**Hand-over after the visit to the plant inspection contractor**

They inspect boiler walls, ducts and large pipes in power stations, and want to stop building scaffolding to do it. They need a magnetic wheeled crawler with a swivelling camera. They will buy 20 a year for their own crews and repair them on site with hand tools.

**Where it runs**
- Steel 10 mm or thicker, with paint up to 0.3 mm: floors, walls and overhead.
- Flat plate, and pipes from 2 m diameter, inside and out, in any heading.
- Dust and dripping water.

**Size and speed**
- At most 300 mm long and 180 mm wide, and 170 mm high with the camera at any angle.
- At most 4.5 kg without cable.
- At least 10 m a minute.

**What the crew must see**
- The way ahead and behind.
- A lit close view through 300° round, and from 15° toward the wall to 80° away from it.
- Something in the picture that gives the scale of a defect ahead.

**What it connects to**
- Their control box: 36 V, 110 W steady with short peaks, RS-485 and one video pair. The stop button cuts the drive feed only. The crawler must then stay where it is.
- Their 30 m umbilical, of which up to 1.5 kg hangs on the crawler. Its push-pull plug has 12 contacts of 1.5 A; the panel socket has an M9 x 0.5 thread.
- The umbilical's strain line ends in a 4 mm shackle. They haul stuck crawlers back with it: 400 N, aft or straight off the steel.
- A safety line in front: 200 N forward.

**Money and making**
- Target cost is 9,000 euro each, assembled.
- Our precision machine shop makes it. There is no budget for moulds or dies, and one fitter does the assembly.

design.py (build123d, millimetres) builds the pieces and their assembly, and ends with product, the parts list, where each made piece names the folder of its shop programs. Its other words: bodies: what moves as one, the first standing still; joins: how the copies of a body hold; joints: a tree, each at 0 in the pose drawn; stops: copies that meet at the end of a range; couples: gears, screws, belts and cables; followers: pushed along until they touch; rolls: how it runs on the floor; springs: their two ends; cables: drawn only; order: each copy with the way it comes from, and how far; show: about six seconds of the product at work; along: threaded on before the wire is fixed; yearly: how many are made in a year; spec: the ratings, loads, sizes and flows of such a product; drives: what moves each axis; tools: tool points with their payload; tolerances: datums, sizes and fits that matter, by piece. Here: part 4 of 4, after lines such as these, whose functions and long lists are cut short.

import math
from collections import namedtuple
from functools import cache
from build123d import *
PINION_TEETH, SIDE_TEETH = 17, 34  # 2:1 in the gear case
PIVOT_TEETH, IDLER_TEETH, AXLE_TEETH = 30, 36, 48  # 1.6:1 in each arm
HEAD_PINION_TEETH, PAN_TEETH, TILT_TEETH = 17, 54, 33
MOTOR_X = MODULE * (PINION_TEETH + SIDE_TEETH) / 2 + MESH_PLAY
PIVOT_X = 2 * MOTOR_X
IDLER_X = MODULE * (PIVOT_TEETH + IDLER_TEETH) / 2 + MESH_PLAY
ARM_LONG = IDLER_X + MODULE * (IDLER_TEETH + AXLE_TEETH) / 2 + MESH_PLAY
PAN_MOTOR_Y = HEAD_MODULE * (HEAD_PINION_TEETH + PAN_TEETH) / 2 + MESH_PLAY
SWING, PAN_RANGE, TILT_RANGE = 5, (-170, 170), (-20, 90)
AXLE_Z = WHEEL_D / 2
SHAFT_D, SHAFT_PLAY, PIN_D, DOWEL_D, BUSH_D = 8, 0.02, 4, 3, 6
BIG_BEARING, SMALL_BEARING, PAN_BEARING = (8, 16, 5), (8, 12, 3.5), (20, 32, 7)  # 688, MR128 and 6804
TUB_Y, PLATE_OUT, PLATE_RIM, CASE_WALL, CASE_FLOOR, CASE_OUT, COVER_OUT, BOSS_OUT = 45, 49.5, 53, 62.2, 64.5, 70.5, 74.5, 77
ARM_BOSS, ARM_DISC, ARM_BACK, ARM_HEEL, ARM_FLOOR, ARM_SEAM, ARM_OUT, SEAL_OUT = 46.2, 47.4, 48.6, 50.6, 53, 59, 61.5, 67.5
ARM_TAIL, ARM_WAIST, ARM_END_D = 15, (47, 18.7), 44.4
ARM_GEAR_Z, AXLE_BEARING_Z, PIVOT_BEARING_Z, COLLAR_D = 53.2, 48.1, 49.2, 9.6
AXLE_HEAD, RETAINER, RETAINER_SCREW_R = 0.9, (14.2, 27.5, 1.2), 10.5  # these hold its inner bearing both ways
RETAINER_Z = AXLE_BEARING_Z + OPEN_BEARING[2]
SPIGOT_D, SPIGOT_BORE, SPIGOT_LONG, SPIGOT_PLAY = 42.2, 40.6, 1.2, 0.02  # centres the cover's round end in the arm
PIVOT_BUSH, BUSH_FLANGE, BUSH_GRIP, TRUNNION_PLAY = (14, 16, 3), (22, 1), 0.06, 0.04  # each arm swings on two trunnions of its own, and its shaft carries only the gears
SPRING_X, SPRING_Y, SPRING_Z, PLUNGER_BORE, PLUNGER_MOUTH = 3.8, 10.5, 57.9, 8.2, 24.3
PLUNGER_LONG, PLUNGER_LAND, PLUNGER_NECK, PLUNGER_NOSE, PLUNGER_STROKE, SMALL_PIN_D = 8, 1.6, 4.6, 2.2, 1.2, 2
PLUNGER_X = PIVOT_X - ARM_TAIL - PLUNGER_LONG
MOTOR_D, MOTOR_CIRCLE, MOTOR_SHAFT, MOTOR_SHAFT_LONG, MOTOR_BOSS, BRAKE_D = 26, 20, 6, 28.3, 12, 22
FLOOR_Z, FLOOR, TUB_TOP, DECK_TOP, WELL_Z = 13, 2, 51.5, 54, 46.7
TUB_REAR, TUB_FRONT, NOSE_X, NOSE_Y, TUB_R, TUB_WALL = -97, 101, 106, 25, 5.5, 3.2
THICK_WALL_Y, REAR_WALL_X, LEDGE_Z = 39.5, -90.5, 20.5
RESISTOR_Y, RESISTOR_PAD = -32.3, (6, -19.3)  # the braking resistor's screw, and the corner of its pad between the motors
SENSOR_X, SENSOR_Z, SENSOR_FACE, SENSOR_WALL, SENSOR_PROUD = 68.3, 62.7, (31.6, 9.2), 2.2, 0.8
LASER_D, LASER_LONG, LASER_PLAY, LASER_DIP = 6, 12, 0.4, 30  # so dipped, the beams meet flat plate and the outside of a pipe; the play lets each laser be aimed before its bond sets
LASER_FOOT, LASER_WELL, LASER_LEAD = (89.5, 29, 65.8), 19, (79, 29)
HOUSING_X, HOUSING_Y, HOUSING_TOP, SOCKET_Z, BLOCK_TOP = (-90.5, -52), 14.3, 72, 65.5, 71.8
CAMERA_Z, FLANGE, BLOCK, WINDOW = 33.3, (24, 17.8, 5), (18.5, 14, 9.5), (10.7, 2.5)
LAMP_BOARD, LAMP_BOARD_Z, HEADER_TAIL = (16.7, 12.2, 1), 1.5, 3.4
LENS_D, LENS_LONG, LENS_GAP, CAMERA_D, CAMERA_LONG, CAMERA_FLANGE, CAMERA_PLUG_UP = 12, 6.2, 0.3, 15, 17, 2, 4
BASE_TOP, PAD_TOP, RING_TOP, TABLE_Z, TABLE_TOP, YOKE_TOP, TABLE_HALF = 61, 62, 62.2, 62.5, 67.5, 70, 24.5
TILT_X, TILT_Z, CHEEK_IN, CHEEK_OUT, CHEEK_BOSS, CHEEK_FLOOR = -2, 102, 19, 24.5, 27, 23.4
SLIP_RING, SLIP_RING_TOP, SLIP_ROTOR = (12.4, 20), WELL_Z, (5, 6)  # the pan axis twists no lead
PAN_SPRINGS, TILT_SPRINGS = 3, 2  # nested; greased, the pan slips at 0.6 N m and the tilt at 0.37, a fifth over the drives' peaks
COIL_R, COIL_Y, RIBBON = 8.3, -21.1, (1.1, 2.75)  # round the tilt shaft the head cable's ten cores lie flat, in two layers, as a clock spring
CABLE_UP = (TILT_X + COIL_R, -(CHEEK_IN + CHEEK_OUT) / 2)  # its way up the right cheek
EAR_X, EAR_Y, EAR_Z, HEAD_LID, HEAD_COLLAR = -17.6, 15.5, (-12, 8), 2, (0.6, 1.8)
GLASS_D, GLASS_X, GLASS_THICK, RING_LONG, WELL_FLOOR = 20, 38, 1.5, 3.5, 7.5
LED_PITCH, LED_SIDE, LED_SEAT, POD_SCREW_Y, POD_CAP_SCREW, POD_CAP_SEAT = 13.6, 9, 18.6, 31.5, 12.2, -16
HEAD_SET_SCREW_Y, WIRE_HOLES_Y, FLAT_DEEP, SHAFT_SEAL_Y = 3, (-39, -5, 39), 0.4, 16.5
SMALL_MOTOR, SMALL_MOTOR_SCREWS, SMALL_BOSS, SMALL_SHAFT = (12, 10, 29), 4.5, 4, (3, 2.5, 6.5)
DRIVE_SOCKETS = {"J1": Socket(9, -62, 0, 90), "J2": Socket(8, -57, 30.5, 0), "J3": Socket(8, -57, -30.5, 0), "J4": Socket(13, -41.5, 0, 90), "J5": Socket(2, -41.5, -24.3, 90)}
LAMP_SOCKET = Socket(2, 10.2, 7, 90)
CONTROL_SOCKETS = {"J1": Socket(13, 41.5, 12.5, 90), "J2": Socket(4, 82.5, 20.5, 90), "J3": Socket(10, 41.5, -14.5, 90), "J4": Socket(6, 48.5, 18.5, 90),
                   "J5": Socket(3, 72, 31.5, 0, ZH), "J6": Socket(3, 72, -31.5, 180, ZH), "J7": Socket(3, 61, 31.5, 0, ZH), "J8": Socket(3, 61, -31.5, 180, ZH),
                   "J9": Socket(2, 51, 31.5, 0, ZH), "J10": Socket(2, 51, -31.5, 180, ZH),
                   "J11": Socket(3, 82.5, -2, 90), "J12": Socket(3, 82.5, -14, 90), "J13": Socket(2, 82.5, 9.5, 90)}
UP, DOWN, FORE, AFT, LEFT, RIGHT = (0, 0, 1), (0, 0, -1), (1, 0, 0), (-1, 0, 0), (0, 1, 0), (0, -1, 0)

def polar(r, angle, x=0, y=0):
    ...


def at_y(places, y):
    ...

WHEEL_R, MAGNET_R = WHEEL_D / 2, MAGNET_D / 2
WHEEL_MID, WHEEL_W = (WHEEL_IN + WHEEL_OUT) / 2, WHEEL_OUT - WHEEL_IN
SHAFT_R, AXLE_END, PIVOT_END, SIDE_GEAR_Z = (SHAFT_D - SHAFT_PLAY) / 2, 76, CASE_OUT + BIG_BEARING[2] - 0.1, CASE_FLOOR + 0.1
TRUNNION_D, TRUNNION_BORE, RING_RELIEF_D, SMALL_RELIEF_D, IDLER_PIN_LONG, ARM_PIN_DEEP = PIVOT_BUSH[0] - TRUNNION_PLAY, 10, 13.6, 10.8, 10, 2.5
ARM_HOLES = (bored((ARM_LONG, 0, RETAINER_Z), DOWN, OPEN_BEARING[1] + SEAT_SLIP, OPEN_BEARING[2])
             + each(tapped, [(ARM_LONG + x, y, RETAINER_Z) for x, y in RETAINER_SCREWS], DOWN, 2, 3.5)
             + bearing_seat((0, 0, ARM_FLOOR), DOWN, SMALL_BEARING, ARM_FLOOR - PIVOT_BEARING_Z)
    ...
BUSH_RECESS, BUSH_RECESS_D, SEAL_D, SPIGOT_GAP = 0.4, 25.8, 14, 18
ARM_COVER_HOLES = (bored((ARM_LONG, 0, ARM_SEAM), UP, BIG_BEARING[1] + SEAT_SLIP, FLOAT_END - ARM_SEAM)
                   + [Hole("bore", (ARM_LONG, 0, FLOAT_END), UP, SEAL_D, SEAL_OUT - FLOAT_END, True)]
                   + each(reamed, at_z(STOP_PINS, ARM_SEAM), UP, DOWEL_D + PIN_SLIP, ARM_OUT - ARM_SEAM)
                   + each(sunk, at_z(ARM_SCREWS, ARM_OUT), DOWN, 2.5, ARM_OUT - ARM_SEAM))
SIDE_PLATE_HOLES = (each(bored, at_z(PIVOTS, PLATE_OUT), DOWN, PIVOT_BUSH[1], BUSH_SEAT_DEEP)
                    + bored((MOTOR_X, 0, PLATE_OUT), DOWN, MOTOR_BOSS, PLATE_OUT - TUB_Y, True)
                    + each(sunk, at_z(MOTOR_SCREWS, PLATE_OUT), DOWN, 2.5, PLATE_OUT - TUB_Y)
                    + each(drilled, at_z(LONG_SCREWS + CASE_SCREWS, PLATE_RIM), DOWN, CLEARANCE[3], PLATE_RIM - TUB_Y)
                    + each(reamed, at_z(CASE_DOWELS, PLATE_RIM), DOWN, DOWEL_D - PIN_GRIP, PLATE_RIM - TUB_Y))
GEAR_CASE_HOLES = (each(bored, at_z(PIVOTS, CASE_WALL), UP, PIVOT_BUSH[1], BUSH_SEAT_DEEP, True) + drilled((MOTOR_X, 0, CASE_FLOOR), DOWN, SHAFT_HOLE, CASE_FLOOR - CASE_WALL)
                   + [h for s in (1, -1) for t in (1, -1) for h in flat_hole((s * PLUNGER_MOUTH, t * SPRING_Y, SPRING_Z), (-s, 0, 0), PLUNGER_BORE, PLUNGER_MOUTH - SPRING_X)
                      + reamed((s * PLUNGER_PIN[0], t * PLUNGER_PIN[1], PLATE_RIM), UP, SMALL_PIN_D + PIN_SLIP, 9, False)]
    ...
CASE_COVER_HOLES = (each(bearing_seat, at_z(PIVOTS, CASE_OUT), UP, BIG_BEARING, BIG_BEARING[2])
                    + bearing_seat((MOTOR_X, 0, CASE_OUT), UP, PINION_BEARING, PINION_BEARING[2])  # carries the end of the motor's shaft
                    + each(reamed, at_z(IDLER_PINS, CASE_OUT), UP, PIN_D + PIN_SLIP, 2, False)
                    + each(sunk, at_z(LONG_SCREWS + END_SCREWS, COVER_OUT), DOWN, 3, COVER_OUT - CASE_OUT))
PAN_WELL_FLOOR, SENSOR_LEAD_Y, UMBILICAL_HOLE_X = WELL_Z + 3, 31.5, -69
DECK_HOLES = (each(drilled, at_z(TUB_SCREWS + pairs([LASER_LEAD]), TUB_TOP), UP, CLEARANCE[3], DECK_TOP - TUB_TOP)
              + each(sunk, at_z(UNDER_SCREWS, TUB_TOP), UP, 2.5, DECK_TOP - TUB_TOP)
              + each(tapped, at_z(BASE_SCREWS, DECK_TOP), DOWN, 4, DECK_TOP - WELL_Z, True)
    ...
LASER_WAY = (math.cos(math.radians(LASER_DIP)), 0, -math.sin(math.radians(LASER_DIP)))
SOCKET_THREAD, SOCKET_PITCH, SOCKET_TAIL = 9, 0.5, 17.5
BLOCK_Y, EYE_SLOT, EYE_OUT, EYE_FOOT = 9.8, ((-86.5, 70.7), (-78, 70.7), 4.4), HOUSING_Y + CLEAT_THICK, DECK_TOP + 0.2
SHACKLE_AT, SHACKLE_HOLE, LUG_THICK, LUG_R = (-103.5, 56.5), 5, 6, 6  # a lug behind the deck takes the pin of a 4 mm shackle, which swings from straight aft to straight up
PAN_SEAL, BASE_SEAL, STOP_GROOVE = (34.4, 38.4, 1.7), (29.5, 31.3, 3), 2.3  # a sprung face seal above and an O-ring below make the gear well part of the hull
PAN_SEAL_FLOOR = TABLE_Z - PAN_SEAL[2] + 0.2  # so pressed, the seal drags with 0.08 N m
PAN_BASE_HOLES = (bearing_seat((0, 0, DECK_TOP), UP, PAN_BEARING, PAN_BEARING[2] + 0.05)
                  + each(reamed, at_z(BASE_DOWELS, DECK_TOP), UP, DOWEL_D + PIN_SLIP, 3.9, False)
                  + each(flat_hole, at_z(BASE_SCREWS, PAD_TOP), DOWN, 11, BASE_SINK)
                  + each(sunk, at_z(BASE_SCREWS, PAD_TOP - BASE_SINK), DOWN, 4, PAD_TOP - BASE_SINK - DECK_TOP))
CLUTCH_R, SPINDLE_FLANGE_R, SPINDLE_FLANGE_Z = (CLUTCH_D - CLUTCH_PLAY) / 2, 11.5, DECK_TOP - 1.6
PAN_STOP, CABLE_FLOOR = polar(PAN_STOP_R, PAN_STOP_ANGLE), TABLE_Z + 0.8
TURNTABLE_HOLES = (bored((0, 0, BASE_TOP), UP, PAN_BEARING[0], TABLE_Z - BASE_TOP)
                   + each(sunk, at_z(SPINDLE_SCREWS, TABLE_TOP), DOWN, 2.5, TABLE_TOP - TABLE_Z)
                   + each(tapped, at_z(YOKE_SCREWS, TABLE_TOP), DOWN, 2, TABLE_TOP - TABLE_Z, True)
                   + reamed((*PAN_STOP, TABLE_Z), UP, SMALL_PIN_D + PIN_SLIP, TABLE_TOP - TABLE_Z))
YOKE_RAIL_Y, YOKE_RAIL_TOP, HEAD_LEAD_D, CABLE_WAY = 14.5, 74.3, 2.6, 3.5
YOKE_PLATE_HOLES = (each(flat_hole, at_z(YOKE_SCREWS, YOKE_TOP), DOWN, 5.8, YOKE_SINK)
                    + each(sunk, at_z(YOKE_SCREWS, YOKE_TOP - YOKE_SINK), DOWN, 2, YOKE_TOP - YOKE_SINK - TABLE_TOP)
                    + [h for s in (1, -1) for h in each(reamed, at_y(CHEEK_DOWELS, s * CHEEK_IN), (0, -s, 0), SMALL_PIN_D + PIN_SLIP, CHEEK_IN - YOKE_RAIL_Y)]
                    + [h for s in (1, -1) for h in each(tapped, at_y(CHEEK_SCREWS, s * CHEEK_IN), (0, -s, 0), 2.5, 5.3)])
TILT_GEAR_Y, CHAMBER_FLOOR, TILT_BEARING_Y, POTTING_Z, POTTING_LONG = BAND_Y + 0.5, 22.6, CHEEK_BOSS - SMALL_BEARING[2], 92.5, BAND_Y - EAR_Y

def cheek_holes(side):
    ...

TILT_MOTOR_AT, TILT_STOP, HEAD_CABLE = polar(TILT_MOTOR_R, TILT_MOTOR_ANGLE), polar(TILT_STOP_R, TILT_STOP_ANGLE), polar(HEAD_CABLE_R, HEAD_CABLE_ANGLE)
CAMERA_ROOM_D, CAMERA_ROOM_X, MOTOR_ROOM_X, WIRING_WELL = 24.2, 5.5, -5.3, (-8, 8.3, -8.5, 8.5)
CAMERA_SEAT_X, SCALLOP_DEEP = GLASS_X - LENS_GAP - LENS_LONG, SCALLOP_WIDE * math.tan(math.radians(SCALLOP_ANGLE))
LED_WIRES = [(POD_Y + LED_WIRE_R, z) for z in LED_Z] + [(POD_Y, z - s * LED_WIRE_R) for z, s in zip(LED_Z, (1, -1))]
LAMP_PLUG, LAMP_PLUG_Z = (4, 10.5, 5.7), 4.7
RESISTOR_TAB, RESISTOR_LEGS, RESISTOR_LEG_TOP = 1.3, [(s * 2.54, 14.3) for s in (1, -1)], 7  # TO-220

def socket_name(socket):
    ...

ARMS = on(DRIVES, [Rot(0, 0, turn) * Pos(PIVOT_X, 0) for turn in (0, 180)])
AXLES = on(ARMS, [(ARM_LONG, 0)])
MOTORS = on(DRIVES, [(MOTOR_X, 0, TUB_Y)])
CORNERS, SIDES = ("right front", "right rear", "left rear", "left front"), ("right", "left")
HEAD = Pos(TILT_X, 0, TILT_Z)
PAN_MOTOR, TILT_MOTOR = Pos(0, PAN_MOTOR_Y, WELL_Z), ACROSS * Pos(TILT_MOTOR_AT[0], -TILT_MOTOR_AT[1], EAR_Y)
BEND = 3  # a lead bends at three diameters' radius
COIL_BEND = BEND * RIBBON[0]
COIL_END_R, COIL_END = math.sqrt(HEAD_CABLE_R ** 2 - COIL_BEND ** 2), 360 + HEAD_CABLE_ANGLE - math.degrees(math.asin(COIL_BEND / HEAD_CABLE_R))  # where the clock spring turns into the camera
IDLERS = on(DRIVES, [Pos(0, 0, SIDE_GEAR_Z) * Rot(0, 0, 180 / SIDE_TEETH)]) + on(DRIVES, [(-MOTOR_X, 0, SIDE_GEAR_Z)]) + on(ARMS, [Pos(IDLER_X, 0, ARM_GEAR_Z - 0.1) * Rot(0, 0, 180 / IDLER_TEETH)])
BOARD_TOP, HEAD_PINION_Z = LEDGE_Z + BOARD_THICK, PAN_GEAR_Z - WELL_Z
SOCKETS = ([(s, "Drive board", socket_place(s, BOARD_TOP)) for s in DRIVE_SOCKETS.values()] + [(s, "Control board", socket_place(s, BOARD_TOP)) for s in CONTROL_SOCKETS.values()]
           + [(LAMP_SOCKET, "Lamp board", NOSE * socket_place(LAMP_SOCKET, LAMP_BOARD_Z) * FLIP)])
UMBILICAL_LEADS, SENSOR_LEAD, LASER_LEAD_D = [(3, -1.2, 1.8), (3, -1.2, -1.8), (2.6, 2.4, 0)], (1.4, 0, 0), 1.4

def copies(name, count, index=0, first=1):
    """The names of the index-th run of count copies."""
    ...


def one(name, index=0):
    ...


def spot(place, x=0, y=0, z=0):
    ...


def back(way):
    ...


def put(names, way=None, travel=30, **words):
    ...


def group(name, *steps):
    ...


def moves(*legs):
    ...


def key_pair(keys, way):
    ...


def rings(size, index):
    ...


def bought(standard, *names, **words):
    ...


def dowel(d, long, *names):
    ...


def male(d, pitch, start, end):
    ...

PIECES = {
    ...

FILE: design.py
    **bought("domed lens 6.4 mm for LED", "Lamp lens", material="acrylic", finish="clear", grams=0.1),
    **bought("sapphire window 19.8 x 1.5", "Camera glass", material="glass", finish="clear", grams=1.8),
    **bought("push-pull panel socket, 12 pins of 1.5 A, IP68, M9 x 0.5", "Umbilical socket", material="brass", finish="chrome", grams=7, threads=male(SOCKET_THREAD, SOCKET_PITCH, 0, -6.5)),
    **{socket_name(s): {"bought": f"JST {s.series.name} header B{s.pins}B-{s.series.header} with plug {s.series.name}R-{s.pins}, {s.series.amps} A", "material": "PA6", "finish": "white plastic",
                        "grams": round(s.series.pitch * (0.05 + 0.04 * s.pins), 2)} for s, _, _ in SOCKETS},
    **bought("neodymium ring magnet N52, 54 x 42 x 3, axial, nickel plated", "Wheel magnet", material="neodymium", finish="chrome", grams=20.4),
    **bought("BEARING 688", "Bearing 688 outer ring", "Bearing 688 inner ring"),
    **bought("BEARING 6804", "Pan bearing outer ring", "Pan bearing inner ring"),
    **bought("sealed ball bearing MR128-2RS, 8 x 12 x 3.5, stainless", "Bearing MR128 outer ring", "Bearing MR128 inner ring", material="stainless steel", finish="stainless steel", grams=0.5),
    **bought("open ball bearing 688, 8 x 16 x 4", "Bearing 688 open outer ring", "Bearing 688 open inner ring", material="bearing steel 100Cr6", finish="steel", grams=1.55),
    **bought("open ball bearing MR126, 6 x 12 x 3", "Bearing MR126 outer ring", "Bearing MR126 inner ring", material="bearing steel 100Cr6", finish="steel", grams=0.63),
    **bought("flanged plain bearing 14 x 16 x 3, flange 22 x 1, fibre-filled polymer, 80 MPa", "Arm bush", material="PA6-GF30", finish="dark grey plastic", grams=0.45),
    **bought("silicone tubing 4.7 x 10.2, 7 long", "Spindle cable bush", material="silicone", finish="black rubber", grams=0.5),
    **bought("potting silicone, neutral cure, with primer", "Lead potting", material="silicone", finish="black rubber", grams=0.03),
    **bought("silicone sleeving 2.6 x 3.6, 20 long", "Cheek cable sleeve", material="silicone", finish="black rubber", grams=0.1),
    **bought("membrane grommet for a 12 mm hole, EPDM", "Deck grommet", material="rubber EPDM", finish="black rubber", grams=0.5),
    **bought("membrane grommet for a 10 mm hole, EPDM", "Sensor lead grommet", material="rubber EPDM", finish="black rubber", grams=0.4),
    **bought("single wire seal 3.9 mm, silicone", "Laser lead grommet", material="silicone", finish="black rubber", grams=0.03),
    **bought("shaft seal 10 x 14 x 3, NBR", "Axle seal", material="rubber NBR", finish="black rubber", grams=0.3),
    **bought("shaft seal 6 x 12 x 2, NBR", "Hull shaft seal", material="rubber NBR", finish="black rubber", grams=0.3),
    **bought("V-ring VA 6, NBR", "Motor shaft seal", material="rubber NBR", finish="black rubber", grams=0.1),
    **bought("O-ring cord 1 mm, NBR, 563 long, bonded to a loop", "Deck seal", material="rubber NBR", finish="black rubber", grams=0.6),
    **bought("O-ring cord 1 mm, NBR, 238 long, bonded to a loop", "Pan base seal", material="rubber NBR", finish="black rubber", grams=0.25),
    **bought("O-ring cord 1 mm, NBR, 124 long, bonded to a loop", "Nose seal", material="rubber NBR", finish="black rubber", grams=0.12),
    **bought("spring-energised PTFE rotary face seal 34.4 x 38.4 x 1.7, light stainless spring", "Pan seal", material="PTFE", finish="dark grey plastic", grams=0.6, flexible=True),
    **bought("greased felt ring 17.5 x 20.6 x 1, soft, SAE F-13", "Tilt seal", material="felt", finish="grey felt", grams=0.02),
    **bought("ball bearing disc spring 23.7 x 14.3 x 0.4, free height 0.9, 80 N at 0.55, stainless", "Clutch disc spring", material="stainless spring steel 301", finish="stainless steel", grams=0.88, flexible=True),
    **bought("retaining ring (circlip without lugs) for a 14 mm shaft, 0.45 thick, groove 13.5 x 0.5, stainless", "Clutch retaining ring", material="stainless spring steel 301", finish="stainless steel", grams=0.18),
    **bought("shim ring 14 x 18 x 0.5, stainless", "Clutch washer", material="stainless steel", finish="stainless steel", grams=0.4),
    **bought("parallel key DIN 6885 A 2 x 2 x 6", "Key", material="steel C45", finish="steel", grams=0.17),
    **bought("parallel key DIN 6885 B 2 x 2 x 6", "Axle key", material="steel C45", finish="steel", grams=0.19),
    **bought("small-head countersunk socket screw M2 x 4, head 3.5, stainless", "Retainer screw, thread lock", material="stainless steel", finish="stainless steel", grams=0.1, threads=male(2, 0.4, -0.75, -4)),
    **bought("shim ring 8 x 10 x 0.5, stainless", "Tilt shim", material="stainless steel", finish="stainless steel", grams=0.1),
    **bought("ultra-low head socket screw M5 x 5, stainless", "Tilt end screw", material="stainless steel", finish="stainless steel", grams=1.4, threads=male(5, 0.8, 0, -5)),
    **bought("ORING 27x1.5", "Motor seal"), **bought("ORING 22x1.5", "Arm seal"), **bought("ORING 54x1.5", "Magnet band"), **bought("ORING 14x1", "Window seal"),
    **bought("ORING 6x1", "Camera shaft seal"), **bought("ORING 8x1", "Pod shaft seal"),
    **dowel(PIN_D, IDLER_PIN_LONG, "Idler pin"), **dowel(DOWEL_D, 10, "Case dowel"), **dowel(DOWEL_D, 16, "Arm pin"), **dowel(DOWEL_D, 6, "Pan base dowel"),
    **dowel(SMALL_PIN_D, 8, "Pan stop pin", "Plunger pin"), **dowel(SMALL_PIN_D, 6, "Tilt stop pin", "Cheek dowel"),
    **bought("ISO4762 M3x40", "Tub screw"), **bought("ISO4762 M3x20", "Case screw"), **bought("ISO4762 M3x5", "Resistor screw"),
    **bought("ISO4762 M2.5x16", "Front cap screw"), **bought("ISO4762 M2.5x8", "Nose screw", "Board screw"),
    **bought("ISO4762 M2x14", "Rear cap screw"), **bought("ISO4762 M2x10", "Pod cap screw"), **bought("ISO4762 M2x6", "Lamp board screw"),
    **bought("ISO4762 M2x5", "Camera screw", "Slip ring screw, nylon patch"), **bought("ISO4762 M2x3", "Window screw"),
    **bought("ISO4762 M1.6x3", "Head motor screw, thread lock"), **bought("ISO10642 M4x14", "Pan base screw"), **bought("ISO10642 M4x8", "Wheel screw, thread lock"),
    **bought("ISO10642 M3x35", "Case through screw"), **bought("ISO10642 M3x25", "Housing screw"), **bought("ISO10642 M3x20", "Hook screw"), **bought("ISO10642 M3x10", "Case cover screw"),
    **bought("ISO10642 M2.5x10", "Spindle screw", "Cheek screw"), **bought("ISO10642 M2.5x8", "Cover screw", "Motor screw, thread lock"), **bought("ISO10642 M2.5x6", "Rail screw", "Eye screw", "Arm screw, thread lock"),
    **bought("ISO10642 M2x20", "Block screw"), **bought("ISO10642 M2x8", "Gear cover screw"), **bought("ISO10642 M2x6", "Cleat screw", "Yoke screw", "Lid screw"), **bought("ISO10642 M2x4", "Grease plug"),
    **bought("ISO4026 M3x6", "Pod set screw"), **bought("ISO4026 M3x4", "Camera set screw"),
}
COVERS = ("Front cover left", "Rear cover left", "Front cover right", "Rear cover right")
SOCKET_NAMES = [(one(socket_name(s), [socket_name(other) for other, _, _ in SOCKETS[:k]].count(socket_name(s))), board) for k, (s, board, _) in enumerate(SOCKETS)]
IDLER_NAMES = copies("Centre gear", 2) + copies("Transfer pinion", 2) + copies("Arm idler", 4)
IDLER_BODIES = [f"{side} {gear}" for gear in ("centre gear", "transfer pinion") for side in SIDES] + [f"{corner} idler" for corner in CORNERS]
DECK_GROMMETS = ["Deck grommet-1", *copies("Sensor lead grommet", 4), *copies("Laser lead grommet", 2)]
BODIES, JOINS, JOINTS, STOPS, COUPLES, FOLLOWERS, SPRINGS, ORDER = {"body": ["Tub-1"]}, [], [], [], [], [], [], []


def hinge(name, parent, at, axis=LEFT, **words):
    JOINTS.append({"name": name, "type": "hinge", "on": parent, "moves": name, "at": list(at), "axis": list(axis), **words})


def mesh(follower, driver):
    """Two gears, each as (joint, copy, teeth)."""
    COUPLES.append({"follows": follower[0], "drive": driver[0], "ratio": -driver[2] / follower[2], "between": [follower[1], driver[1]]})


def join(kind, host, *names):
    JOINS.extend([name, host, kind] for name in names)


# Set screws, the umbilical socket and the screws that pass a wall of the body are set in locking thread sealant, which is no join here
# The flat joints of arms, gear cases, covers, rails, connector and head have flange sealant, and the pod lamps are potted in clear silicone; neither is a piece here
for k, (gear, body) in enumerate(zip(IDLER_NAMES, IDLER_BODIES)):
    BODIES[body] = [gear, one("Idler bush", k)]
    join("glue", gear, one("Idler bush", k))
    join("press", one("Gear case", k % 2) if k < 4 else one("Arm", k - 4), one("Idler pin", k))
    ORDER.append(group(body, put(gear), put(one("Idler bush", k), LEFT, 10)))

for k, corner in enumerate(CORNERS):
    out, ahead = (RIGHT, LEFT)[k // 2], FORE if "front" in corner else AFT
    arm, cover, hub, plate = one("Arm", k), one("Arm cover", k), one("Wheel hub", k), one("Side plate", k // 2)
    bushes, pins, magnets, bands = copies("Arm bush", 2, k), copies("Arm pin", 2, k), copies("Wheel magnet", 2, k), copies("Magnet band", 2, k)
    pivot_keys, axle_keys, plugs = copies("Key", 4, k), copies("Axle key", 4, k), copies("Grease plug", 2, k)
    locating, floating, retainer, retainer_screws = rings("688 open", k), rings("688", k), one("Bearing retainer", k), copies("Retainer screw, thread lock", 3, k)
    springs, plungers, plunger_pins = copies("Suspension spring", 2, k), copies("Plunger", 2, k), copies("Plunger pin", 2, k)
    poles = [one(f"{name} pole", k) for name in ("Inner", "Middle", "Outer")]
    BODIES[f"{corner} arm"] = [arm, cover, rings("MR128", k)[0], *pins, *plugs, one("Idler pin", 4 + k), one("Axle seal", k), one("Arm seal", k), locating[0], floating[0],
                               retainer, *retainer_screws, *copies("Arm screw, thread lock", 4, k)]
    BODIES[f"{corner} pivot shaft"] = [one("Pivot shaft", k), one("Side gear", k), one("Pivot gear", k), one("Gear spacer", k), *pivot_keys, rings("688", 4 + k)[1], rings("MR128", k)[1]]
    BODIES[f"{corner} wheel"] = [one("Axle", k), one("Axle gear", k), *axle_keys, one("Seal sleeve", k), locating[1], floating[1], hub, *poles, *magnets, *bands, one("Hub cap", k), one("Wheel screw, thread lock", k)]
    hinge(f"{corner} arm", "body", spot(ARMS[k], z=ARM_GEAR_Z), range=[-SWING, SWING], holds_by=[plungers[0], arm])
    hinge(f"{corner} pivot shaft", "body", spot(ARMS[k], z=SIDE_GEAR_Z))
    hinge(f"{corner} idler", f"{corner} arm", spot(ARMS[k], IDLER_X, z=ARM_GEAR_Z))
    hinge(f"{corner} wheel", f"{corner} arm", spot(AXLES[k], z=WHEEL_MID))
    STOPS += [{"joint": f"{corner} arm", "at": at, "between": [pins[0], plate]} for at in (-SWING, SWING)]
    for spring, plunger, pin, s in zip(springs, plungers, plunger_pins, (1, -1)):
        foot, tip = [spot(ARMS[k], x - PIVOT_X, s * SPRING_Y, SPRING_Z) for x in (SPRING_X, PLUNGER_X)]
        name = f"{corner} {'upper' if foot[2] > AXLE_Z else 'lower'} plunger"
        BODIES[name] = [plunger]
        JOINTS.append({"name": name, "type": "slide", "on": "body", "moves": name, "at": tip, "axis": list(ahead), "range": [-PLUNGER_STROKE, 0]})
        STOPS += [{"joint": name, "at": at, "between": [plunger, pin]} for at in (-PLUNGER_STROKE, 0)]
        FOLLOWERS.append({"joint": name, "between": [plunger, arm], "toward": 1})
        SPRINGS.append({"copy": spring, "from": ["body", foot], "to": [name, tip]})
    join("press", arm, *pins, rings("MR128", k)[0])
    join("press", cover, one("Axle seal", k))
    join("press", one("Axle", k), locating[1])
    join("press", plate, bushes[0])
    join("press", one("Gear case", k // 2), bushes[1])
    join("glue", one("Gear case", k // 2), *plunger_pins)
    join("press", one("Case cover", k // 2), rings("688", 4 + k)[0])
    join("glue", hub, *poles[:2], *magnets)
    join("glue", magnets[1], poles[2])
    ORDER += [
        group(f"{corner} wheel", put(hub), *[put(name, out) for name in (poles[0], magnets[0], bands[0], poles[1], magnets[1], bands[1], poles[2])]),
        group(f"{corner} axle", put(one("Axle", k)), put(locating, out)),
        group(f"{corner} pivot shaft", put(one("Pivot shaft", k)), *key_pair(pivot_keys[:2], ahead), put(one("Pivot gear", k), out)),
        group(f"{corner} arm cover", put(cover), put(one("Axle seal", k), out, 10)),
        group(f"{corner} arm", put(arm), put(rings("MR128", k), out, 15), put([*pins, one("Idler pin", 4 + k)], out, 20),
              *[put(screw, way, 10) for screw, way in zip(plugs, (UP, DOWN) if k % 2 == 0 else (DOWN, UP))],
              put(f"@{corner} axle", out, 20), put(retainer, out), put(retainer_screws, out),
              *[put(key, path=moves((way, 2), (out, 25))) for key, way in zip(axle_keys, (ahead, back(ahead)))], put(one("Axle gear", k), out), put(floating, out, 20),
              *[put(f"@{corner} {part}", out, 20) for part in ("idler", "pivot shaft")], put(f"@{corner} arm cover", out),
              put(copies("Arm screw, thread lock", 4, k), out, 10), put([one("Seal sleeve", k), one("Gear spacer", k), one("Arm seal", k)], out, 20), *key_pair(pivot_keys[2:], ahead))]

for k, side in enumerate(SIDES):
    out, near, far = (RIGHT, LEFT)[k], 2 * k, 2 * k + 1
    motor = [one("Drive motor", k), one("Drive motor shaft", k)]
    BODIES[f"{side} motor"] = [motor[1], one("Motor pinion", k), one("Key", 16 + k), one("Motor shaft seal", k), rings("MR126", k)[1]]
    hinge(f"{side} motor", "body", spot(MOTORS[k]))
    hinge(f"{side} centre gear", "body", spot(IDLERS[k]))
    hinge(f"{side} transfer pinion", "body", spot(IDLERS[2 + k]))
    arm_train = lambda c: [(f"{CORNERS[c]} wheel", one("Axle gear", c), AXLE_TEETH), (f"{CORNERS[c]} idler", one("Arm idler", c), IDLER_TEETH), (f"{CORNERS[c]} pivot shaft", one("Pivot gear", c), PIVOT_TEETH)]
    case_train = [(f"{CORNERS[near]} pivot shaft", one("Side gear", near), SIDE_TEETH), (f"{side} motor", one("Motor pinion", k), PINION_TEETH), (f"{side} centre gear", one("Centre gear", k), SIDE_TEETH),
                  (f"{side} transfer pinion", one("Transfer pinion", k), PINION_TEETH), (f"{CORNERS[far]} pivot shaft", one("Side gear", far), SIDE_TEETH)]
    # as an arm swings, its idler rolls round the pivot gear and turns the wheel a little; the couples give the ratios of a level arm
    for train in (arm_train(near), case_train, arm_train(far)[::-1]):
        for driver, follower in zip(train, train[1:]):
            mesh(follower, driver)
    join("press", one("Side plate", k), one("Hull shaft seal", k), *copies("Case dowel", 2, k))
    join("press", motor[1], one("Motor shaft seal", k))
    join("press", one("Case cover", k), rings("MR126", k)[0])
    ORDER += [
        group(f"{side} case cover", put(one("Case cover", k)), *[put(bearing, back(out), 10) for bearing in (rings("688", 4 + near), rings("688", 4 + far), rings("MR126", k))]),
        group(f"{side} gear case", put(one("Gear case", k)), put([one("Idler pin", k), one("Idler pin", 2 + k)], out, 15),
              *[put(copies(name, 2, c), FORE if "front" in CORNERS[c] else AFT, 55) for c in (near, far) for name in ("Suspension spring", "Plunger")],
              put(copies("Plunger pin", 4, k), back(out), 12), put(copies("Arm bush", 4, k)[1::2], back(out), 12)),
        group(f"{side} drive", put(one("Side plate", k)), put(copies("Arm bush", 4, k)[::2], out, 10), put(copies("Case dowel", 2, k), out, 15),
              put(motor, back(out), 40), put(copies("Motor screw, thread lock", 3, k), out, 15), put(one("Hull shaft seal", k), out, 30), put(one("Motor shaft seal", k), out, 20),
              put(one("Key", 16 + k), (AFT, FORE)[k], 10), put(f"@{CORNERS[near]} arm", out), put(f"@{CORNERS[far]} arm", out), put(f"@{side} gear case", out))]

PAN_STACK, TILT_STACK = copies("Clutch disc spring", PAN_SPRINGS), copies("Clutch disc spring", TILT_SPRINGS, first=PAN_SPRINGS + 1)
BODIES["pan"] = ["Pan spindle-1", "Pan bearing inner ring-1", "Turntable-1", "Pan stop pin-1", "Yoke plate-1", "Cheek left-1", "Cheek right-1", "Tilt gear-1", "Spindle cable bush-1", "Cheek cable sleeve-1",
                 "Pan gear-1", *PAN_STACK, *TILT_STACK, *copies("Clutch retaining ring", 2), "Clutch washer-1", *copies("Tilt seal", 2), "Lead potting-1",
                 "Slip ring rotor-1", *copies("Cheek dowel", 4), *copies("Bearing MR128 outer ring", 2, 2), *copies("Spindle screw", 3), *copies("Yoke screw", 4), *copies("Cheek screw", 4)]
BODIES["tilt"] = ["Camera housing-1", "Camera lid-1", "Front cap-1", "Rear cap-1", "Camera glass-1", "Lens ring-1", "Camera-3", "Head motor-2", "Tilt shaft-1", "Tilt stop pin-1", "Lead potting-2",
                  "Tilt gear cover-1", "Lamp plug-1", *copies("Camera screw", 2, 1), *copies("Gear cover screw", 2),
                  "Lamp pod left-1", "Lamp pod right-1", "Camera set screw-1", *copies("Bearing MR128 inner ring", 2, 2), *copies("Head motor screw, thread lock", 2, 1),
                  *[name for piece, count in (("Pod cap", 2), ("Power LED", 4), ("Tilt shim", 2), ("Front cap screw", 4), ("Rear cap screw", 3), ("Lid screw", 4), ("Pod cap screw", 4),
                                              ("Pod set screw", 2), ("Tilt end screw", 2), ("Camera shaft seal", 2), ("Pod shaft seal", 4)) for name in copies(piece, count)]]
for k, axis in enumerate(("pan", "tilt")):
    BODIES[f"{axis} motor"] = [one("Head motor shaft", k), one("Head pinion", k)]
    join("glue", one("Head motor shaft", k), one("Head pinion", k))
hinge("pan", "body", (0, 0, DECK_TOP), UP, range=list(PAN_RANGE))
hinge("tilt", "pan", spot(HEAD), RIGHT, range=list(TILT_RANGE))
hinge("pan motor", "body", spot(PAN_MOTOR), UP)
hinge("tilt motor", "tilt", spot(TILT_MOTOR), LEFT)
mesh(("pan motor", "Head pinion-1", HEAD_PINION_TEETH), ("pan", "Pan gear-1", PAN_TEETH))
mesh(("tilt motor", "Head pinion-2", HEAD_PINION_TEETH), ("tilt", "Tilt gear-1", TILT_TEETH))
STOPS += [{"joint": "pan", "at": at, "between": ["Pan stop pin-1", "Pan base-1"]} for at in PAN_RANGE]

STOPS += [{"joint": "tilt", "at": at, "between": ["Tilt stop pin-1", "Cheek right-1"]} for at in TILT_RANGE]
for name, board in SOCKET_NAMES:
    join("solder", one(board), name)  # only the header is soldered; the plug pulls out of it
for k, cover in enumerate(COVERS):
    join("glue", one(cover), one("Distance sensor", k))
join("glue", "Nose block-1", *copies("Lamp lens", 6))
join("glue", "Connector housing-1", "Housing lid-1")
join("glue", "Front cap-1", "Camera glass-1", "Lens ring-1")
join("glue", "Lamp pod left-1", *copies("Power LED", 2))
join("glue", "Lamp pod right-1", *copies("Power LED", 2, 1))
join("press", "Pan base-1", "Pan bearing outer ring-1")
join("press", "Pan spindle-1", "Pan bearing inner ring-1", "Spindle cable bush-1")
join("press", "Deck-1", *DECK_GROMMETS, *copies("Pan base dowel", 2))
join("press", "Spindle cable bush-1", "Slip ring rotor-1")
for k, side in enumerate(SIDES[::-1]):
    join("glue", f"Front cover {side}-1", one("Laser", k))
join("glue", "Yoke plate-1", *copies("Cheek dowel", 4))
join("glue", "Turntable-1", "Pan stop pin-1")
join("glue", "Camera housing-1", "Tilt stop pin-1", "Lamp plug-1", "Lead potting-2")
join("glue", "Cheek right-1", "Lead potting-1")
join("snap", "Pan spindle-1", "Clutch retaining ring-1")
join("snap", "Tilt gear-1", "Clutch retaining ring-2")
join("press", "Tilt gear-1", "Bearing MR128 outer ring-5")
join("press", "Cheek right-1", "Bearing MR128 outer ring-6", "Cheek cable sleeve-1")

ORDER += [
    *[group(board, put(one(board)), put([name for name, host in SOCKET_NAMES if host == board], way, 10)) for board, way in (("Drive board", UP), ("Control board", UP), ("Lamp board", AFT))],
    *[group(cover, put(one(cover)), put(one("Distance sensor", k), path=moves((RIGHT if k < 2 else LEFT, 3.5), (DOWN, 20))),
            *([put(one("Laser", k // 2), path=moves((LASER_WAY, 25)))] if "Front" in cover else [])) for k, cover in enumerate(COVERS)],
    *[group(f"{end} window", put(one("Camera window", k)), put(one("Window seal", k), way, 5)) for k, (end, way) in enumerate((("front", AFT), ("rear", FORE)))],
    group("nose", put("Nose block-1"), put(copies("Lamp lens", 6), FORE, 8), put("@Lamp board", AFT, 10), put("Camera-1", AFT, 15), put(copies("Lamp board screw", 2), AFT, 25),
          put("@front window", FORE, 10), put(copies("Window screw", 4), FORE, 10), put("Nose seal-1", AFT, 20)),
    group("connector", put("Connector housing-1"), put("Cable cleat-1", RIGHT, 10), put(copies("Cleat screw", 2), RIGHT, 10), put("Tether eye-1", LEFT, 10), put(copies("Eye screw", 4), LEFT, 10)),
    group("front cap", put("Front cap-1"), put("Camera-3", AFT, 15), put(copies("Camera screw", 2, 1), AFT, 25), put("Camera glass-1", FORE, 12), put("Lens ring-1", FORE, 12)),
    group("tilt gear", put("Tilt gear-1"), put(rings("MR128", 4), LEFT, 8)),
    group("tilt shaft", put("Tilt shaft-1"), put("Camera shaft seal-1", LEFT, 35), put("Camera shaft seal-2", RIGHT, 35)),
    group("camera", put("Camera housing-1"), put("Tilt stop pin-1", RIGHT, 10), put("@tilt shaft", RIGHT, 70), put("Camera set screw-1", UP, 15), put(["Head motor-2", "Head motor shaft-2"], AFT, 15),
          put(copies("Head motor screw, thread lock", 2, 1), LEFT, 8), put("Head pinion-2", LEFT, 8), put("Tilt gear cover-1", LEFT, 35), put(copies("Gear cover screw", 2), LEFT, 15)),
    group("left cheek", put("Cheek left-1"), *[put(name, RIGHT, 15) for name in ("Tilt seal-1", "Clutch washer-1", "@tilt gear")], *[put(name, LEFT, 8) for name in (*TILT_STACK, "Clutch retaining ring-2")]),
    group("right cheek", put("Cheek right-1"), put("Cheek cable sleeve-1", DOWN, 28), put(rings("MR128", 5), RIGHT, 8), put("Tilt seal-2", LEFT, 5), put("Lead potting-1", in_place="poured")),
    *[group(f"{side} pod", put(f"Lamp pod {side}-1"), put(copies("Power LED", 2, k), FORE, 10)) for k, side in enumerate(SIDES[::-1])],
    group("turntable", put("Turntable-1"), put("Pan stop pin-1", DOWN, 10)),
    group("spindle", put("Pan spindle-1"), put(["Pan bearing outer ring-1", "Pan bearing inner ring-1"], UP, 12),
          *[put(name, DOWN, 12) for name in ("Spindle cable bush-1", "Pan gear-1", *PAN_STACK, "Clutch retaining ring-1")]),
    group("yoke plate", put("Yoke plate-1"), put(copies("Cheek dowel", 2), LEFT, 10), put(copies("Cheek dowel", 2, 1), RIGHT, 10)),
    group("pan unit", put("Pan base-1"), put("Pan base seal-1", DOWN, 5), put("@spindle", DOWN, 15), put("Pan seal-1", UP, 10), put("@turntable", UP, 10), put(copies("Spindle screw", 3), UP, 15)),
    # the rotor's lead is threaded as the pieces go on, is coiled before the right cheek goes home, and gets its three plugs in the camera, which is closed last
    group("deck", put("Deck-1"), put([*DECK_GROMMETS, *copies("Pan base dowel", 2)], UP, 10),
          put(["Slip ring stator-1", "Slip ring rotor-1"], DOWN, 15), put(copies("Slip ring screw, nylon patch", 2), DOWN, 25),
          put(["Head motor-1", "Head motor shaft-1"], DOWN, 15), put(copies("Head motor screw, thread lock", 2), UP, 12), put("Head pinion-1", UP, 10),
          put("@pan unit", UP, 15), put(copies("Pan base screw", 4), UP, 20),
          put("@yoke plate", UP, 10), put(copies("Yoke screw", 4), UP, 20), put("@left cheek", LEFT, 15), put(copies("Cheek screw", 2), LEFT, 15),
          put("@camera", RIGHT, 80), put("@right cheek", RIGHT, 35), put(copies("Cheek screw", 2, 1), RIGHT, 15), put("Lead potting-2", in_place="poured"),
          *[step for k, (side, way) in enumerate((("left", LEFT), ("right", RIGHT))) for step in (
              *[put(name, way, 25) for name in (one("Tilt shim", k), one("Pod shaft seal", 2 * k), f"@{side} pod", one("Pod shaft seal", 2 * k + 1), one("Tilt end screw", k))],
              put(one("Pod set screw", k), AFT, 12), put(one("Pod cap", k), AFT, 15), put(copies("Pod cap screw", 2, k), AFT, 20))],
          put("Lamp plug-1", AFT, 20), put("Rear cap-1", AFT, 20), put(copies("Rear cap screw", 3), AFT, 20),
          put("@front cap", FORE, 25), put(copies("Front cap screw", 4), FORE, 25), put("Camera lid-1", UP, 10), put(copies("Lid screw", 4), UP, 10),
          *[put(one("Side rail", k), path=moves((UP, 3), (way, 30))) for k, way in enumerate((LEFT, RIGHT))], put(copies("Rail screw", 4), DOWN, 15),
          put("Nose cover-1", UP, 10), *[put(f"@{cover}", UP, 20) for cover in COVERS], put(copies("Cover screw", 8), DOWN, 15),
          *[put(name, UP, 25) for name in ("Hook-1", "Hook plate-1", copies("Hook screw", 4), "@connector", copies("Housing screw", 4), "Connector block-1", copies("Block screw", 2))],
          put("Umbilical socket-1", AFT, 22), put("Housing lid-1", UP, 10)),
    put("Tub-1"), put("Braking resistor-1", UP, 40), put("Resistor screw-1", UP, 40), put("@Drive board", UP, 40), put("@Control board", UP, 40), put(copies("Board screw", 8), UP, 40),
    put("Camera-2", path=moves((FORE, 7), (UP, 35))), put(copies("Camera screw", 2), path=moves((FORE, 19), (UP, 35))),
    *[step for k, (side, out) in enumerate(zip(SIDES, (RIGHT, LEFT))) for step in (
        put(copies("Motor seal", 2, k), out, 5), put(f"@{side} drive", out, 95), put(copies("Case screw", 2, k), out, 35),
        *[put(name, out, 15) for name in (one("Motor pinion", k), f"@{side} centre gear", f"@{side} transfer pinion", copies("Side gear", 2, k), f"@{side} case cover")],
        put(copies("Case cover screw", 4, k), out, 15), put(copies("Case through screw", 2, k), out, 40))],
    put("@rear window", AFT, 10), put(copies("Window screw", 4, 1), AFT, 10),
    put("@nose", FORE, 25), put(copies("Nose screw", 4), FORE, 15), put("Deck seal-1", UP, 10), put("@deck", UP, 45), put(copies("Tub screw", 8), DOWN, 50),
    *[step for k, corner in enumerate(CORNERS) for out, ahead in [((RIGHT, LEFT)[k // 2], FORE if "front" in corner else AFT)] for step in (
        *key_pair(copies("Axle key", 2, 2 * k + 1), ahead), put(f"@{corner} wheel", out, 25), put(one("Hub cap", k), out, 10), put(one("Wheel screw, thread lock", k), out, 15))],
]

LANE_Z, UPPER_LANE_Z, LANE_Y = 44.4, 48.8, 10.4  # the leads cross over the motors, on both sides of the slip ring


def lead(d, finish, *corners, link="body", then=()):
    """Straight runs between corners (x, y, z), bent round each; in the head they count from the tilt axis. then: further points (link, place, direction)."""
    spots = [Vector(*corner) + (HEAD.position if link == "tilt" else Vector()) for corner in corners]
    ways = [(b - a).normalized() for a, b in zip(spots, spots[1:])]
    points = [(link, spots[0], ways[0])]
    for at, before, after in zip(spots[1:], ways, ways[1:]):
        reach = BEND * d * math.tan(math.radians(before.get_angle(after)) / 2)
        points += [(link, at - before * reach, before), (link, at + after * reach, after)]
    points += [(link, spots[-1], ways[-1]), *then]
    return {"d": d, "finish": finish, "through": [[name, [round(v, 2) for v in at], [round(v, 3) for v in way]] for name, at, way in points]}


def down_to(socket, z=LANE_Z, across=0):
    """The corner over a socket, and the top of its plug."""
    return [(socket.x, socket.y + across, height) for height in (z, BOARD_TOP + socket.series.high)]


def from_umbilical(index, start_z, end_z):
    _, x, y = UMBILICAL_LEADS[index]
    return [(TUB_REAR + SOCKET_TAIL, y, start_z), (UMBILICAL_HOLE_X + x, y, start_z), (UMBILICAL_HOLE_X + x, y, end_z)]


def on_side(side, *corners):
    return [(x, side * y, z) for x, y, z in corners]


def clock_spring(count=12):
    """Points of the flat lead: a quarter turn along the chamber's wall, inward in a spiral, and round a fixed bend into the camera. Tilting up winds it closer."""
    points, fall = [], (COIL_R - COIL_END_R) / (COIL_END - 90)
    for k in range(count):
        angle = COIL_END * k / (count - 1)
        r = COIL_R - fall * max(angle - 90, 0)
        lean = math.degrees(math.atan(math.degrees(fall) / r)) * (91 < angle < COIL_END - 1)
        (x, z), (along_x, along_z) = polar(r, angle, TILT_X, TILT_Z), polar(1, angle + 90 + lean)
        points.append(("pan" if k < count / 2 else "tilt", (x, COIL_Y, z), (along_x, 0, along_z)))
    return points + [("tilt", HEAD.position + Vector(at), LEFT) for at in (*at_y([HEAD_CABLE], COIL_Y + COIL_BEND), FORK)]


#   36 V drive, 10 A source, 2.9 A at rated torque and 4.3 A at peak, opened by the stop button on the controller -> F2, 4.5 A
#     -> D2 -> both H-bridges; what the motors give back (15 W down a wall, 39 W at peak torque) goes by D7 into the logic rail, and the rest into the brake chopper:
#        U5 and Q2 put the 33 ohm braking resistor (J5; 1.2 A, 45 W) across the bridges at 38.5 V and take it off at 37.4 V, under the surge diodes' 40 V and U1's 42 V
#     -> D6 -> both brakes, and U2, 12 V 1 A (pan and tilt); the motors can't feed this rail, so the stop button closes the brakes and stills the head, and the microcontroller senses it
#   36 V logic, 0.3 A -> F1, D1 -> U1, 12 V 1 A (cameras, lamps and U7, 0.6 A in all) -> U7 on the control board, 5 V 1 A (controller, encoders, sensors, lasers)
# Drive board: J1 supply leads; J4 link lead to the control board
#   right and left motor, 1.3 A rated, 2 A peak: U3 and U4 (DRV8871, limited to 2 A) by J2 and J3; their brakes, 0.07 A each: Q1; their encoders: on to the controller
# Control board: J1 link lead; J2 RS-485 and video to the umbilical socket; U8 drives the video as a balanced pair into the controller's isolating transformer
#   pan motor and encoder: U3 (DRV8848) by J4; tilt motor and encoder: U3 by J3, the head lead, which also carries the head camera and the pod lamps (U5) through the slip ring
#   U3 limits each to 0.17 A, its peak torque; at power-up, and after a clutch has slipped, both axes creep to a stop pin and take their zero where the encoder stands still
#   distance sensors: analogue inputs by J5 to J8; lasers: Q2 by J9 and J10; front and rear camera: video switches U4 and U6 by J11 and J12; nose lamps: Q1 by J13
#   J5 to J10 (5 V) are of the smaller series, so that sockets which take the same plug have the same pin-out
# Cores are FEP: AWG 24 (1.05 mm) for the supply, the drive motors and the braking resistor, AWG 28 (0.8 mm) in the link, and AWG 30 (0.55 mm) elsewhere
# Every lead from the deck has a loop that lets the deck stand 60 mm above the tub while it is plugged in
# A lead of several cores is one cable
BLACK, GREY, RED = "black rubber", "grey plastic", "red plastic"
D, C = DRIVE_SOCKETS, CONTROL_SOCKETS
LOOP_Z, CAMERA_LEAD_Z, YOKE_LEAD_Z = 41.6, CAMERA_Z + CAMERA_PLUG_UP, CABLE_FLOOR + HEAD_LEAD_D / 2 + 0.05
MOTOR_LEAD_X, MOTOR_LEAD_Z = polar(BRAKE_D / 2, 135, 0, AXLE_Z)
MOTOR_PLUG, FORK, LAMP_LEAD_X = SMALL_MOTOR[1] / 2 + 1.5, (HEAD_CABLE[0], 0.5 - EAR_Y, HEAD_CABLE[1]), MOTOR_ROOM_X - LAMP_PLUG[0] / 2
HEAD_LOOP_Z, SERVICE_LOOP = 18.6, 8.5
CABLES = [
    *[lead(3, finish, *from_umbilical(k, SOCKET_Z - 0.9, LOOP_Z), *on_side(s, (-80.7, 13, LOOP_Z + 1), (-80.7, 33, LOOP_Z), (D["J1"][1], 33, 40)), *down_to(D["J1"], 39.5, s * 4))
      for k, (s, finish) in enumerate(((1, RED), (-1, BLACK)))],  # supply, four cores each
    lead(2.6, GREY, *from_umbilical(2, SOCKET_Z + 1.9, LOOP_Z + 1), (-40, -LANE_Y, LANE_Z), (60, -LANE_Y, LANE_Z), *down_to(C["J2"])),  # RS-485 and video, two pairs
    lead(3.9, GREY, *down_to(D["J4"], across=LANE_Y)[::-1], *down_to(C["J1"], across=LANE_Y - C["J1"][2])),  # link, thirteen cores
    *[lead(3.6, BLACK, (x + MOTOR_LEAD_X, D[socket][2], MOTOR_LEAD_Z), (x + AXLE_Z - LANE_Z, D[socket][2], LANE_Z), *down_to(D[socket]))
      for x, socket in ((MOTOR_X, "J2"), (-MOTOR_X, "J3"))],  # right and left motor, brake and encoder, eight cores
    *[lead(1.05, RED, (x, RESISTOR_Y + y, LEDGE_Z + RESISTOR_LEG_TOP), (x, RESISTOR_Y + y, 31), (x, D["J5"][2] + pin, LANE_Z), *down_to(D["J5"], across=pin))
      for (x, y), pin in zip(RESISTOR_LEGS, (-1, 1))],  # braking resistor, out and back
    lead(2.1, BLACK, (0, PAN_MOTOR_Y + MOTOR_PLUG, WELL_Z - 16), (0, PAN_MOTOR_Y + MOTOR_PLUG, LANE_Z), (62, 24, LANE_Z), (62, 5, 40), (C["J4"][1], 5, 37.5), *down_to(C["J4"], 37)),  # pan motor and encoder, six cores
    lead(2, GREY, (REAR_WALL_X + CAMERA_LONG, 0, CAMERA_LEAD_Z), (-67, 0, CAMERA_LEAD_Z), (-67, -21, 35), (-45, -21, 35), (-34, -21, LANE_Z), (60, -21, LANE_Z), *down_to(C["J12"])),  # rear camera
    lead(2, GREY, (NOSE_X + LAMP_BOARD_Z - CAMERA_LONG, C["J11"][2], CAMERA_LEAD_Z), *down_to(C["J11"], CAMERA_LEAD_Z)),  # front camera
    lead(1.4, RED, (NOSE_X + LAMP_BOARD_Z - LAMP_SOCKET.series.high, LAMP_SOCKET[1], CAMERA_Z + LAMP_SOCKET[2]), *down_to(C["J13"], CAMERA_Z + LAMP_SOCKET[2])),  # nose lamps
    *[lead(SENSOR_LEAD[0], GREY, *on_side(s, (x, TUB_Y - SENSOR_WALL - 7, SENSOR_Z), (x, SENSOR_LEAD_Y, SENSOR_Z), (x, SENSOR_LEAD_Y, 45.8), *loop), *down_to(C[socket], loop[-1][2]))  # distance sensors
      for s, sockets_of_side in ((1, ("J5", "J7")), (-1, ("J6", "J8")))
      for socket, x, loop in zip(sockets_of_side, (SENSOR_X, -SENSOR_X), ([(82, 38.5, 45.8), (82, 39, 31), (58, 39, 31), (58, 38, LOOP_Z)],
                                                                         [(-SENSOR_X, 19, 47), (-58, 19, UPPER_LANE_Z), (-42, SENSOR_LEAD_Y, UPPER_LANE_Z)]))],
    *[lead(LASER_LEAD_D, RED, *on_side(s, LASER_FOOT, (*LASER_LEAD, LASER_FOOT[2] + (LASER_FOOT[0] - LASER_LEAD[0]) * math.tan(math.radians(LASER_DIP))), (*LASER_LEAD, 46),
                                       (93, 26, 46), (93, 26, 32), (70, 26, 32), (70, 26, 46)), *down_to(C[socket]))
      for s, socket in ((1, "J9"), (-1, "J10"))],  # lasers
    lead(HEAD_LEAD_D, BLACK, (0, 0, SLIP_RING_TOP - SLIP_RING[1]), (0, 0, HEAD_LOOP_Z), (0, -16.5, HEAD_LOOP_Z), (0, -16.5, LANE_Z), *down_to(C["J3"], across=-2)),  # head, below the slip ring, ten cores
    lead(HEAD_LEAD_D, BLACK, (0, 0, SLIP_RING_TOP + SLIP_ROTOR[1]), (0, 0, YOKE_LEAD_Z), (*CABLE_UP, YOKE_LEAD_Z), (*CABLE_UP, POTTING_Z), link="pan"),  # head, above it; its jacket ends in the potting
    lead(RIBBON[0], BLACK, (*CABLE_UP, POTTING_Z), (*CABLE_UP, POTTING_Z + POTTING_LONG), link="pan", then=clock_spring()),  # its cores go on flat, and are potted again in the camera's wall
    # in the camera they part, to the plugs of the camera, the tilt motor and the lamps
    lead(1.2, GREY, FORK, (-7.3, -11, 3), (-7.3, -3, 12.5), (7, -3, 9.2), (7.3, SERVICE_LOOP, SERVICE_LOOP), (8.2, SERVICE_LOOP, -SERVICE_LOOP), (9.2, -SERVICE_LOOP, -SERVICE_LOOP),
         (10.5, -SERVICE_LOOP, CAMERA_PLUG_UP), (10.5, 0, CAMERA_PLUG_UP), (CAMERA_SEAT_X - CAMERA_LONG, 0, CAMERA_PLUG_UP), link="tilt"),  # a service loop behind the camera lets its plug come 45 mm out of the housing
    lead(1.65, BLACK, FORK, (-8.5, -11.5, 3.5), (TILT_MOTOR_AT[0] - MOTOR_PLUG, -4.5, 4), (TILT_MOTOR_AT[0] - MOTOR_PLUG, -4.5, TILT_MOTOR_AT[1] + 3), link="tilt"),
    lead(1.1, RED, FORK, (LAMP_LEAD_X, -LAMP_PLUG[1] / 2, LAMP_PLUG_Z - 1), link="tilt"),
    *[lead(0.55, finish, (LAMP_LEAD_X + t * 0.6, LAMP_PLUG[1] / 2, LAMP_PLUG_Z + s * 0.4), *[(x + t * 0.4, y + s * 0.4, z + t * 0.4) for x, y, z in ((LAMP_LEAD_X, 8.6, LAMP_PLUG_Z), (LAMP_LEAD_X, 6, 9.3), (0, WIRE_HOLES_Y[1], 9.3))],
           (t * 0.4, WIRE_HOLES_Y[1] + s * 0.4, 0), *on_side(s, (t * 0.4, WIRE_HOLES_Y[2], 0), (t * 0.4, WIRE_HOLES_Y[2], 5.9 - t * 0.4), (6, 40, 5.9 - t * 0.4), (12, *wire), (LED_SEAT + 1.2, *wire)), link="tilt")
      for s in (1, -1) for t, finish, wire in ((-1, RED, LED_WIRES[0]), (1, BLACK, LED_WIRES[1]))],  # pod lamps, out and back
    *[lead(0.55, RED, *on_side(s, (LED_SEAT + 1.2, *LED_WIRES[2]), (12, *LED_WIRES[2]), (12, *LED_WIRES[3]), (LED_SEAT + 1.2, *LED_WIRES[3])), link="tilt") for s in (1, -1)],  # from lamp to lamp
]


def held_close(holes, seat, *faces, milled=()):
    """The tolerances of a piece whose reamed and bored holes, and milled fits (place, diameter, class), place another; the faces set an end play, a preload or the squeeze of a seal."""
    fits = [{"at": list(Vector(h.at) + Vector(h.way)), "d": h.d, "size": "JS7" if h.kind == "bore" and h.d != round(h.d, 1) else "H7", "position": 0.02} for h in holes if h.kind in ("ream", "bore") and h.mouth]
    fits += [{"at": list(at), "d": d, "size": size, "position": 0.03} for at, d, size in milled]
    return {"general": "ISO 2768-mK", "datums": [list(seat)], "features": fits + [{"at": list(at), "place": 0.03} for at in faces]}


FLANGE_R, PAN_SEAL_R, SPIGOT_AT = (PIVOT_BUSH[1] + BUSH_FLANGE[0]) / 4, sum(PAN_SEAL[:2]) / 4, (ARM_LONG, 0, ARM_SEAM - SPIGOT_LONG / 2)
TOLERANCES = {"Side plate": held_close(SIDE_PLATE_HOLES, (0, 0, PLATE_RIM), (PIVOT_X, FLANGE_R, PLATE_OUT)),
              "Gear case": held_close(GEAR_CASE_HOLES, (0, 15.8, PLATE_RIM), (PIVOT_X, FLANGE_R, CASE_WALL), (0, 15.8, CASE_OUT)),
              "Case cover": held_close(CASE_COVER_HOLES, (0, 15.8, CASE_OUT), (PIVOT_X, RING_RELIEF_D / 2 + 0.6, CASE_OUT + BIG_BEARING[2])),
              "Arm": held_close(ARM_HOLES, (1 - ARM_TAIL, 0, ARM_SEAM), (0, FLANGE_R, ARM_HEEL), (0, SMALL_RELIEF_D / 2 + 0.3, PIVOT_BEARING_Z),
                                (ARM_LONG, RING_RELIEF_D / 2 + 0.6, AXLE_BEARING_Z), (ARM_LONG, RETAINER_SCREW_R, RETAINER_Z), milled=[(SPIGOT_AT, SPIGOT_D, "H7")]),
              "Arm cover": held_close(ARM_COVER_HOLES, (IDLER_X, PIN_D, ARM_SEAM), (0, FLANGE_R, ARM_OUT - BUSH_RECESS), milled=[(SPIGOT_AT, SPIGOT_D - SPIGOT_PLAY, "h7")]),
              "Deck": held_close(DECK_HOLES, (30, 0, DECK_TOP)),
              "Pan base": held_close(PAN_BASE_HOLES, (PAN_SEAL_R, 0, DECK_TOP), (PAN_SEAL_R, 0, PAN_SEAL_FLOOR)),
              "Turntable": held_close(TURNTABLE_HOLES, (PAN_SEAL_R, 0, TABLE_Z), (SPINDLE_FLANGE_R - 0.6, 0, BASE_TOP)),
              "Yoke plate": held_close(YOKE_PLATE_HOLES, (0, 0, TABLE_TOP)),
              **{f"Cheek {side}": held_close(cheek_holes(s), (0, s * CHEEK_IN, YOKE_TOP + 6)) for side, s in zip(SIDES, (-1, 1))}}
WHEEL_SPEED = round(math.degrees(200 / WHEEL_R))  # 0.2 m/s
product = {
    "name": "Magnetic wheeled pipe inspection crawler",
    "yearly": 20,
    "pieces": PIECES,
    "bodies": BODIES,
    "joins": JOINS,
    "joints": JOINTS,
    "stops": STOPS,
    "couples": COUPLES,
    "followers": FOLLOWERS,
    "springs": SPRINGS,
    "rolls": {"along": list(FORE), "wheels": [[f"{corner} wheel", one("Outer pole", k)] for k, corner in enumerate(CORNERS)]},
    # a drive motor turns both wheels of its side, and its ratings are those of the pair
    "drives": [*[{"joint": f"{CORNERS[2 * k]} wheel", "by": [one("Drive motor", k), one("Drive motor shaft", k)], "rated": 3.6, "peak": 5.6, "speed": WHEEL_SPEED, "brake": True} for k in range(2)],
               {"joint": "pan", "by": ["Head motor-1", "Head motor shaft-1"], "rated": 0.3, "peak": 0.5, "speed": 50},
               {"joint": "tilt", "by": ["Head motor-2", "Head motor shaft-2"], "rated": 0.2, "peak": 0.3, "speed": 80}],
    "tools": [{"on": "Camera glass-1", "at": spot(HEAD, GLASS_X + GLASS_THICK), "payload_kg": 0}],
    "tolerances": TOLERANCES,
    "cables": CABLES,
    "order": ORDER,
    "show": [{"light": True, "seconds": 0.4}, {"move": {"roll": 180}, "seconds": 1.5}, {"move": {"pan": -90, "tilt": 30}, "seconds": 1.2}, {"move": {"pan": 90, "tilt": 75}, "seconds": 1.6},
             {"move": {"pan": 0, "tilt": 0}, "seconds": 1}, {"move": {"roll": 0}, "seconds": 1.3}],
    "spec": {"size": [260, 160, None], "grams": 3800, "volts": 36, "watts": 110,
             "loads": [{"on": "Hook-1", "newtons": 200, "way": list(FORE)},  # safety line
                       *[{"on": "Tether eye-1", "newtons": 400, "way": list(way), "at": [SHACKLE_AT[0], EYE_OUT - LUG_THICK / 2, SHACKLE_AT[1]]} for way in (AFT, UP)]]},  # hauling a braked robot back, or off the steel
}
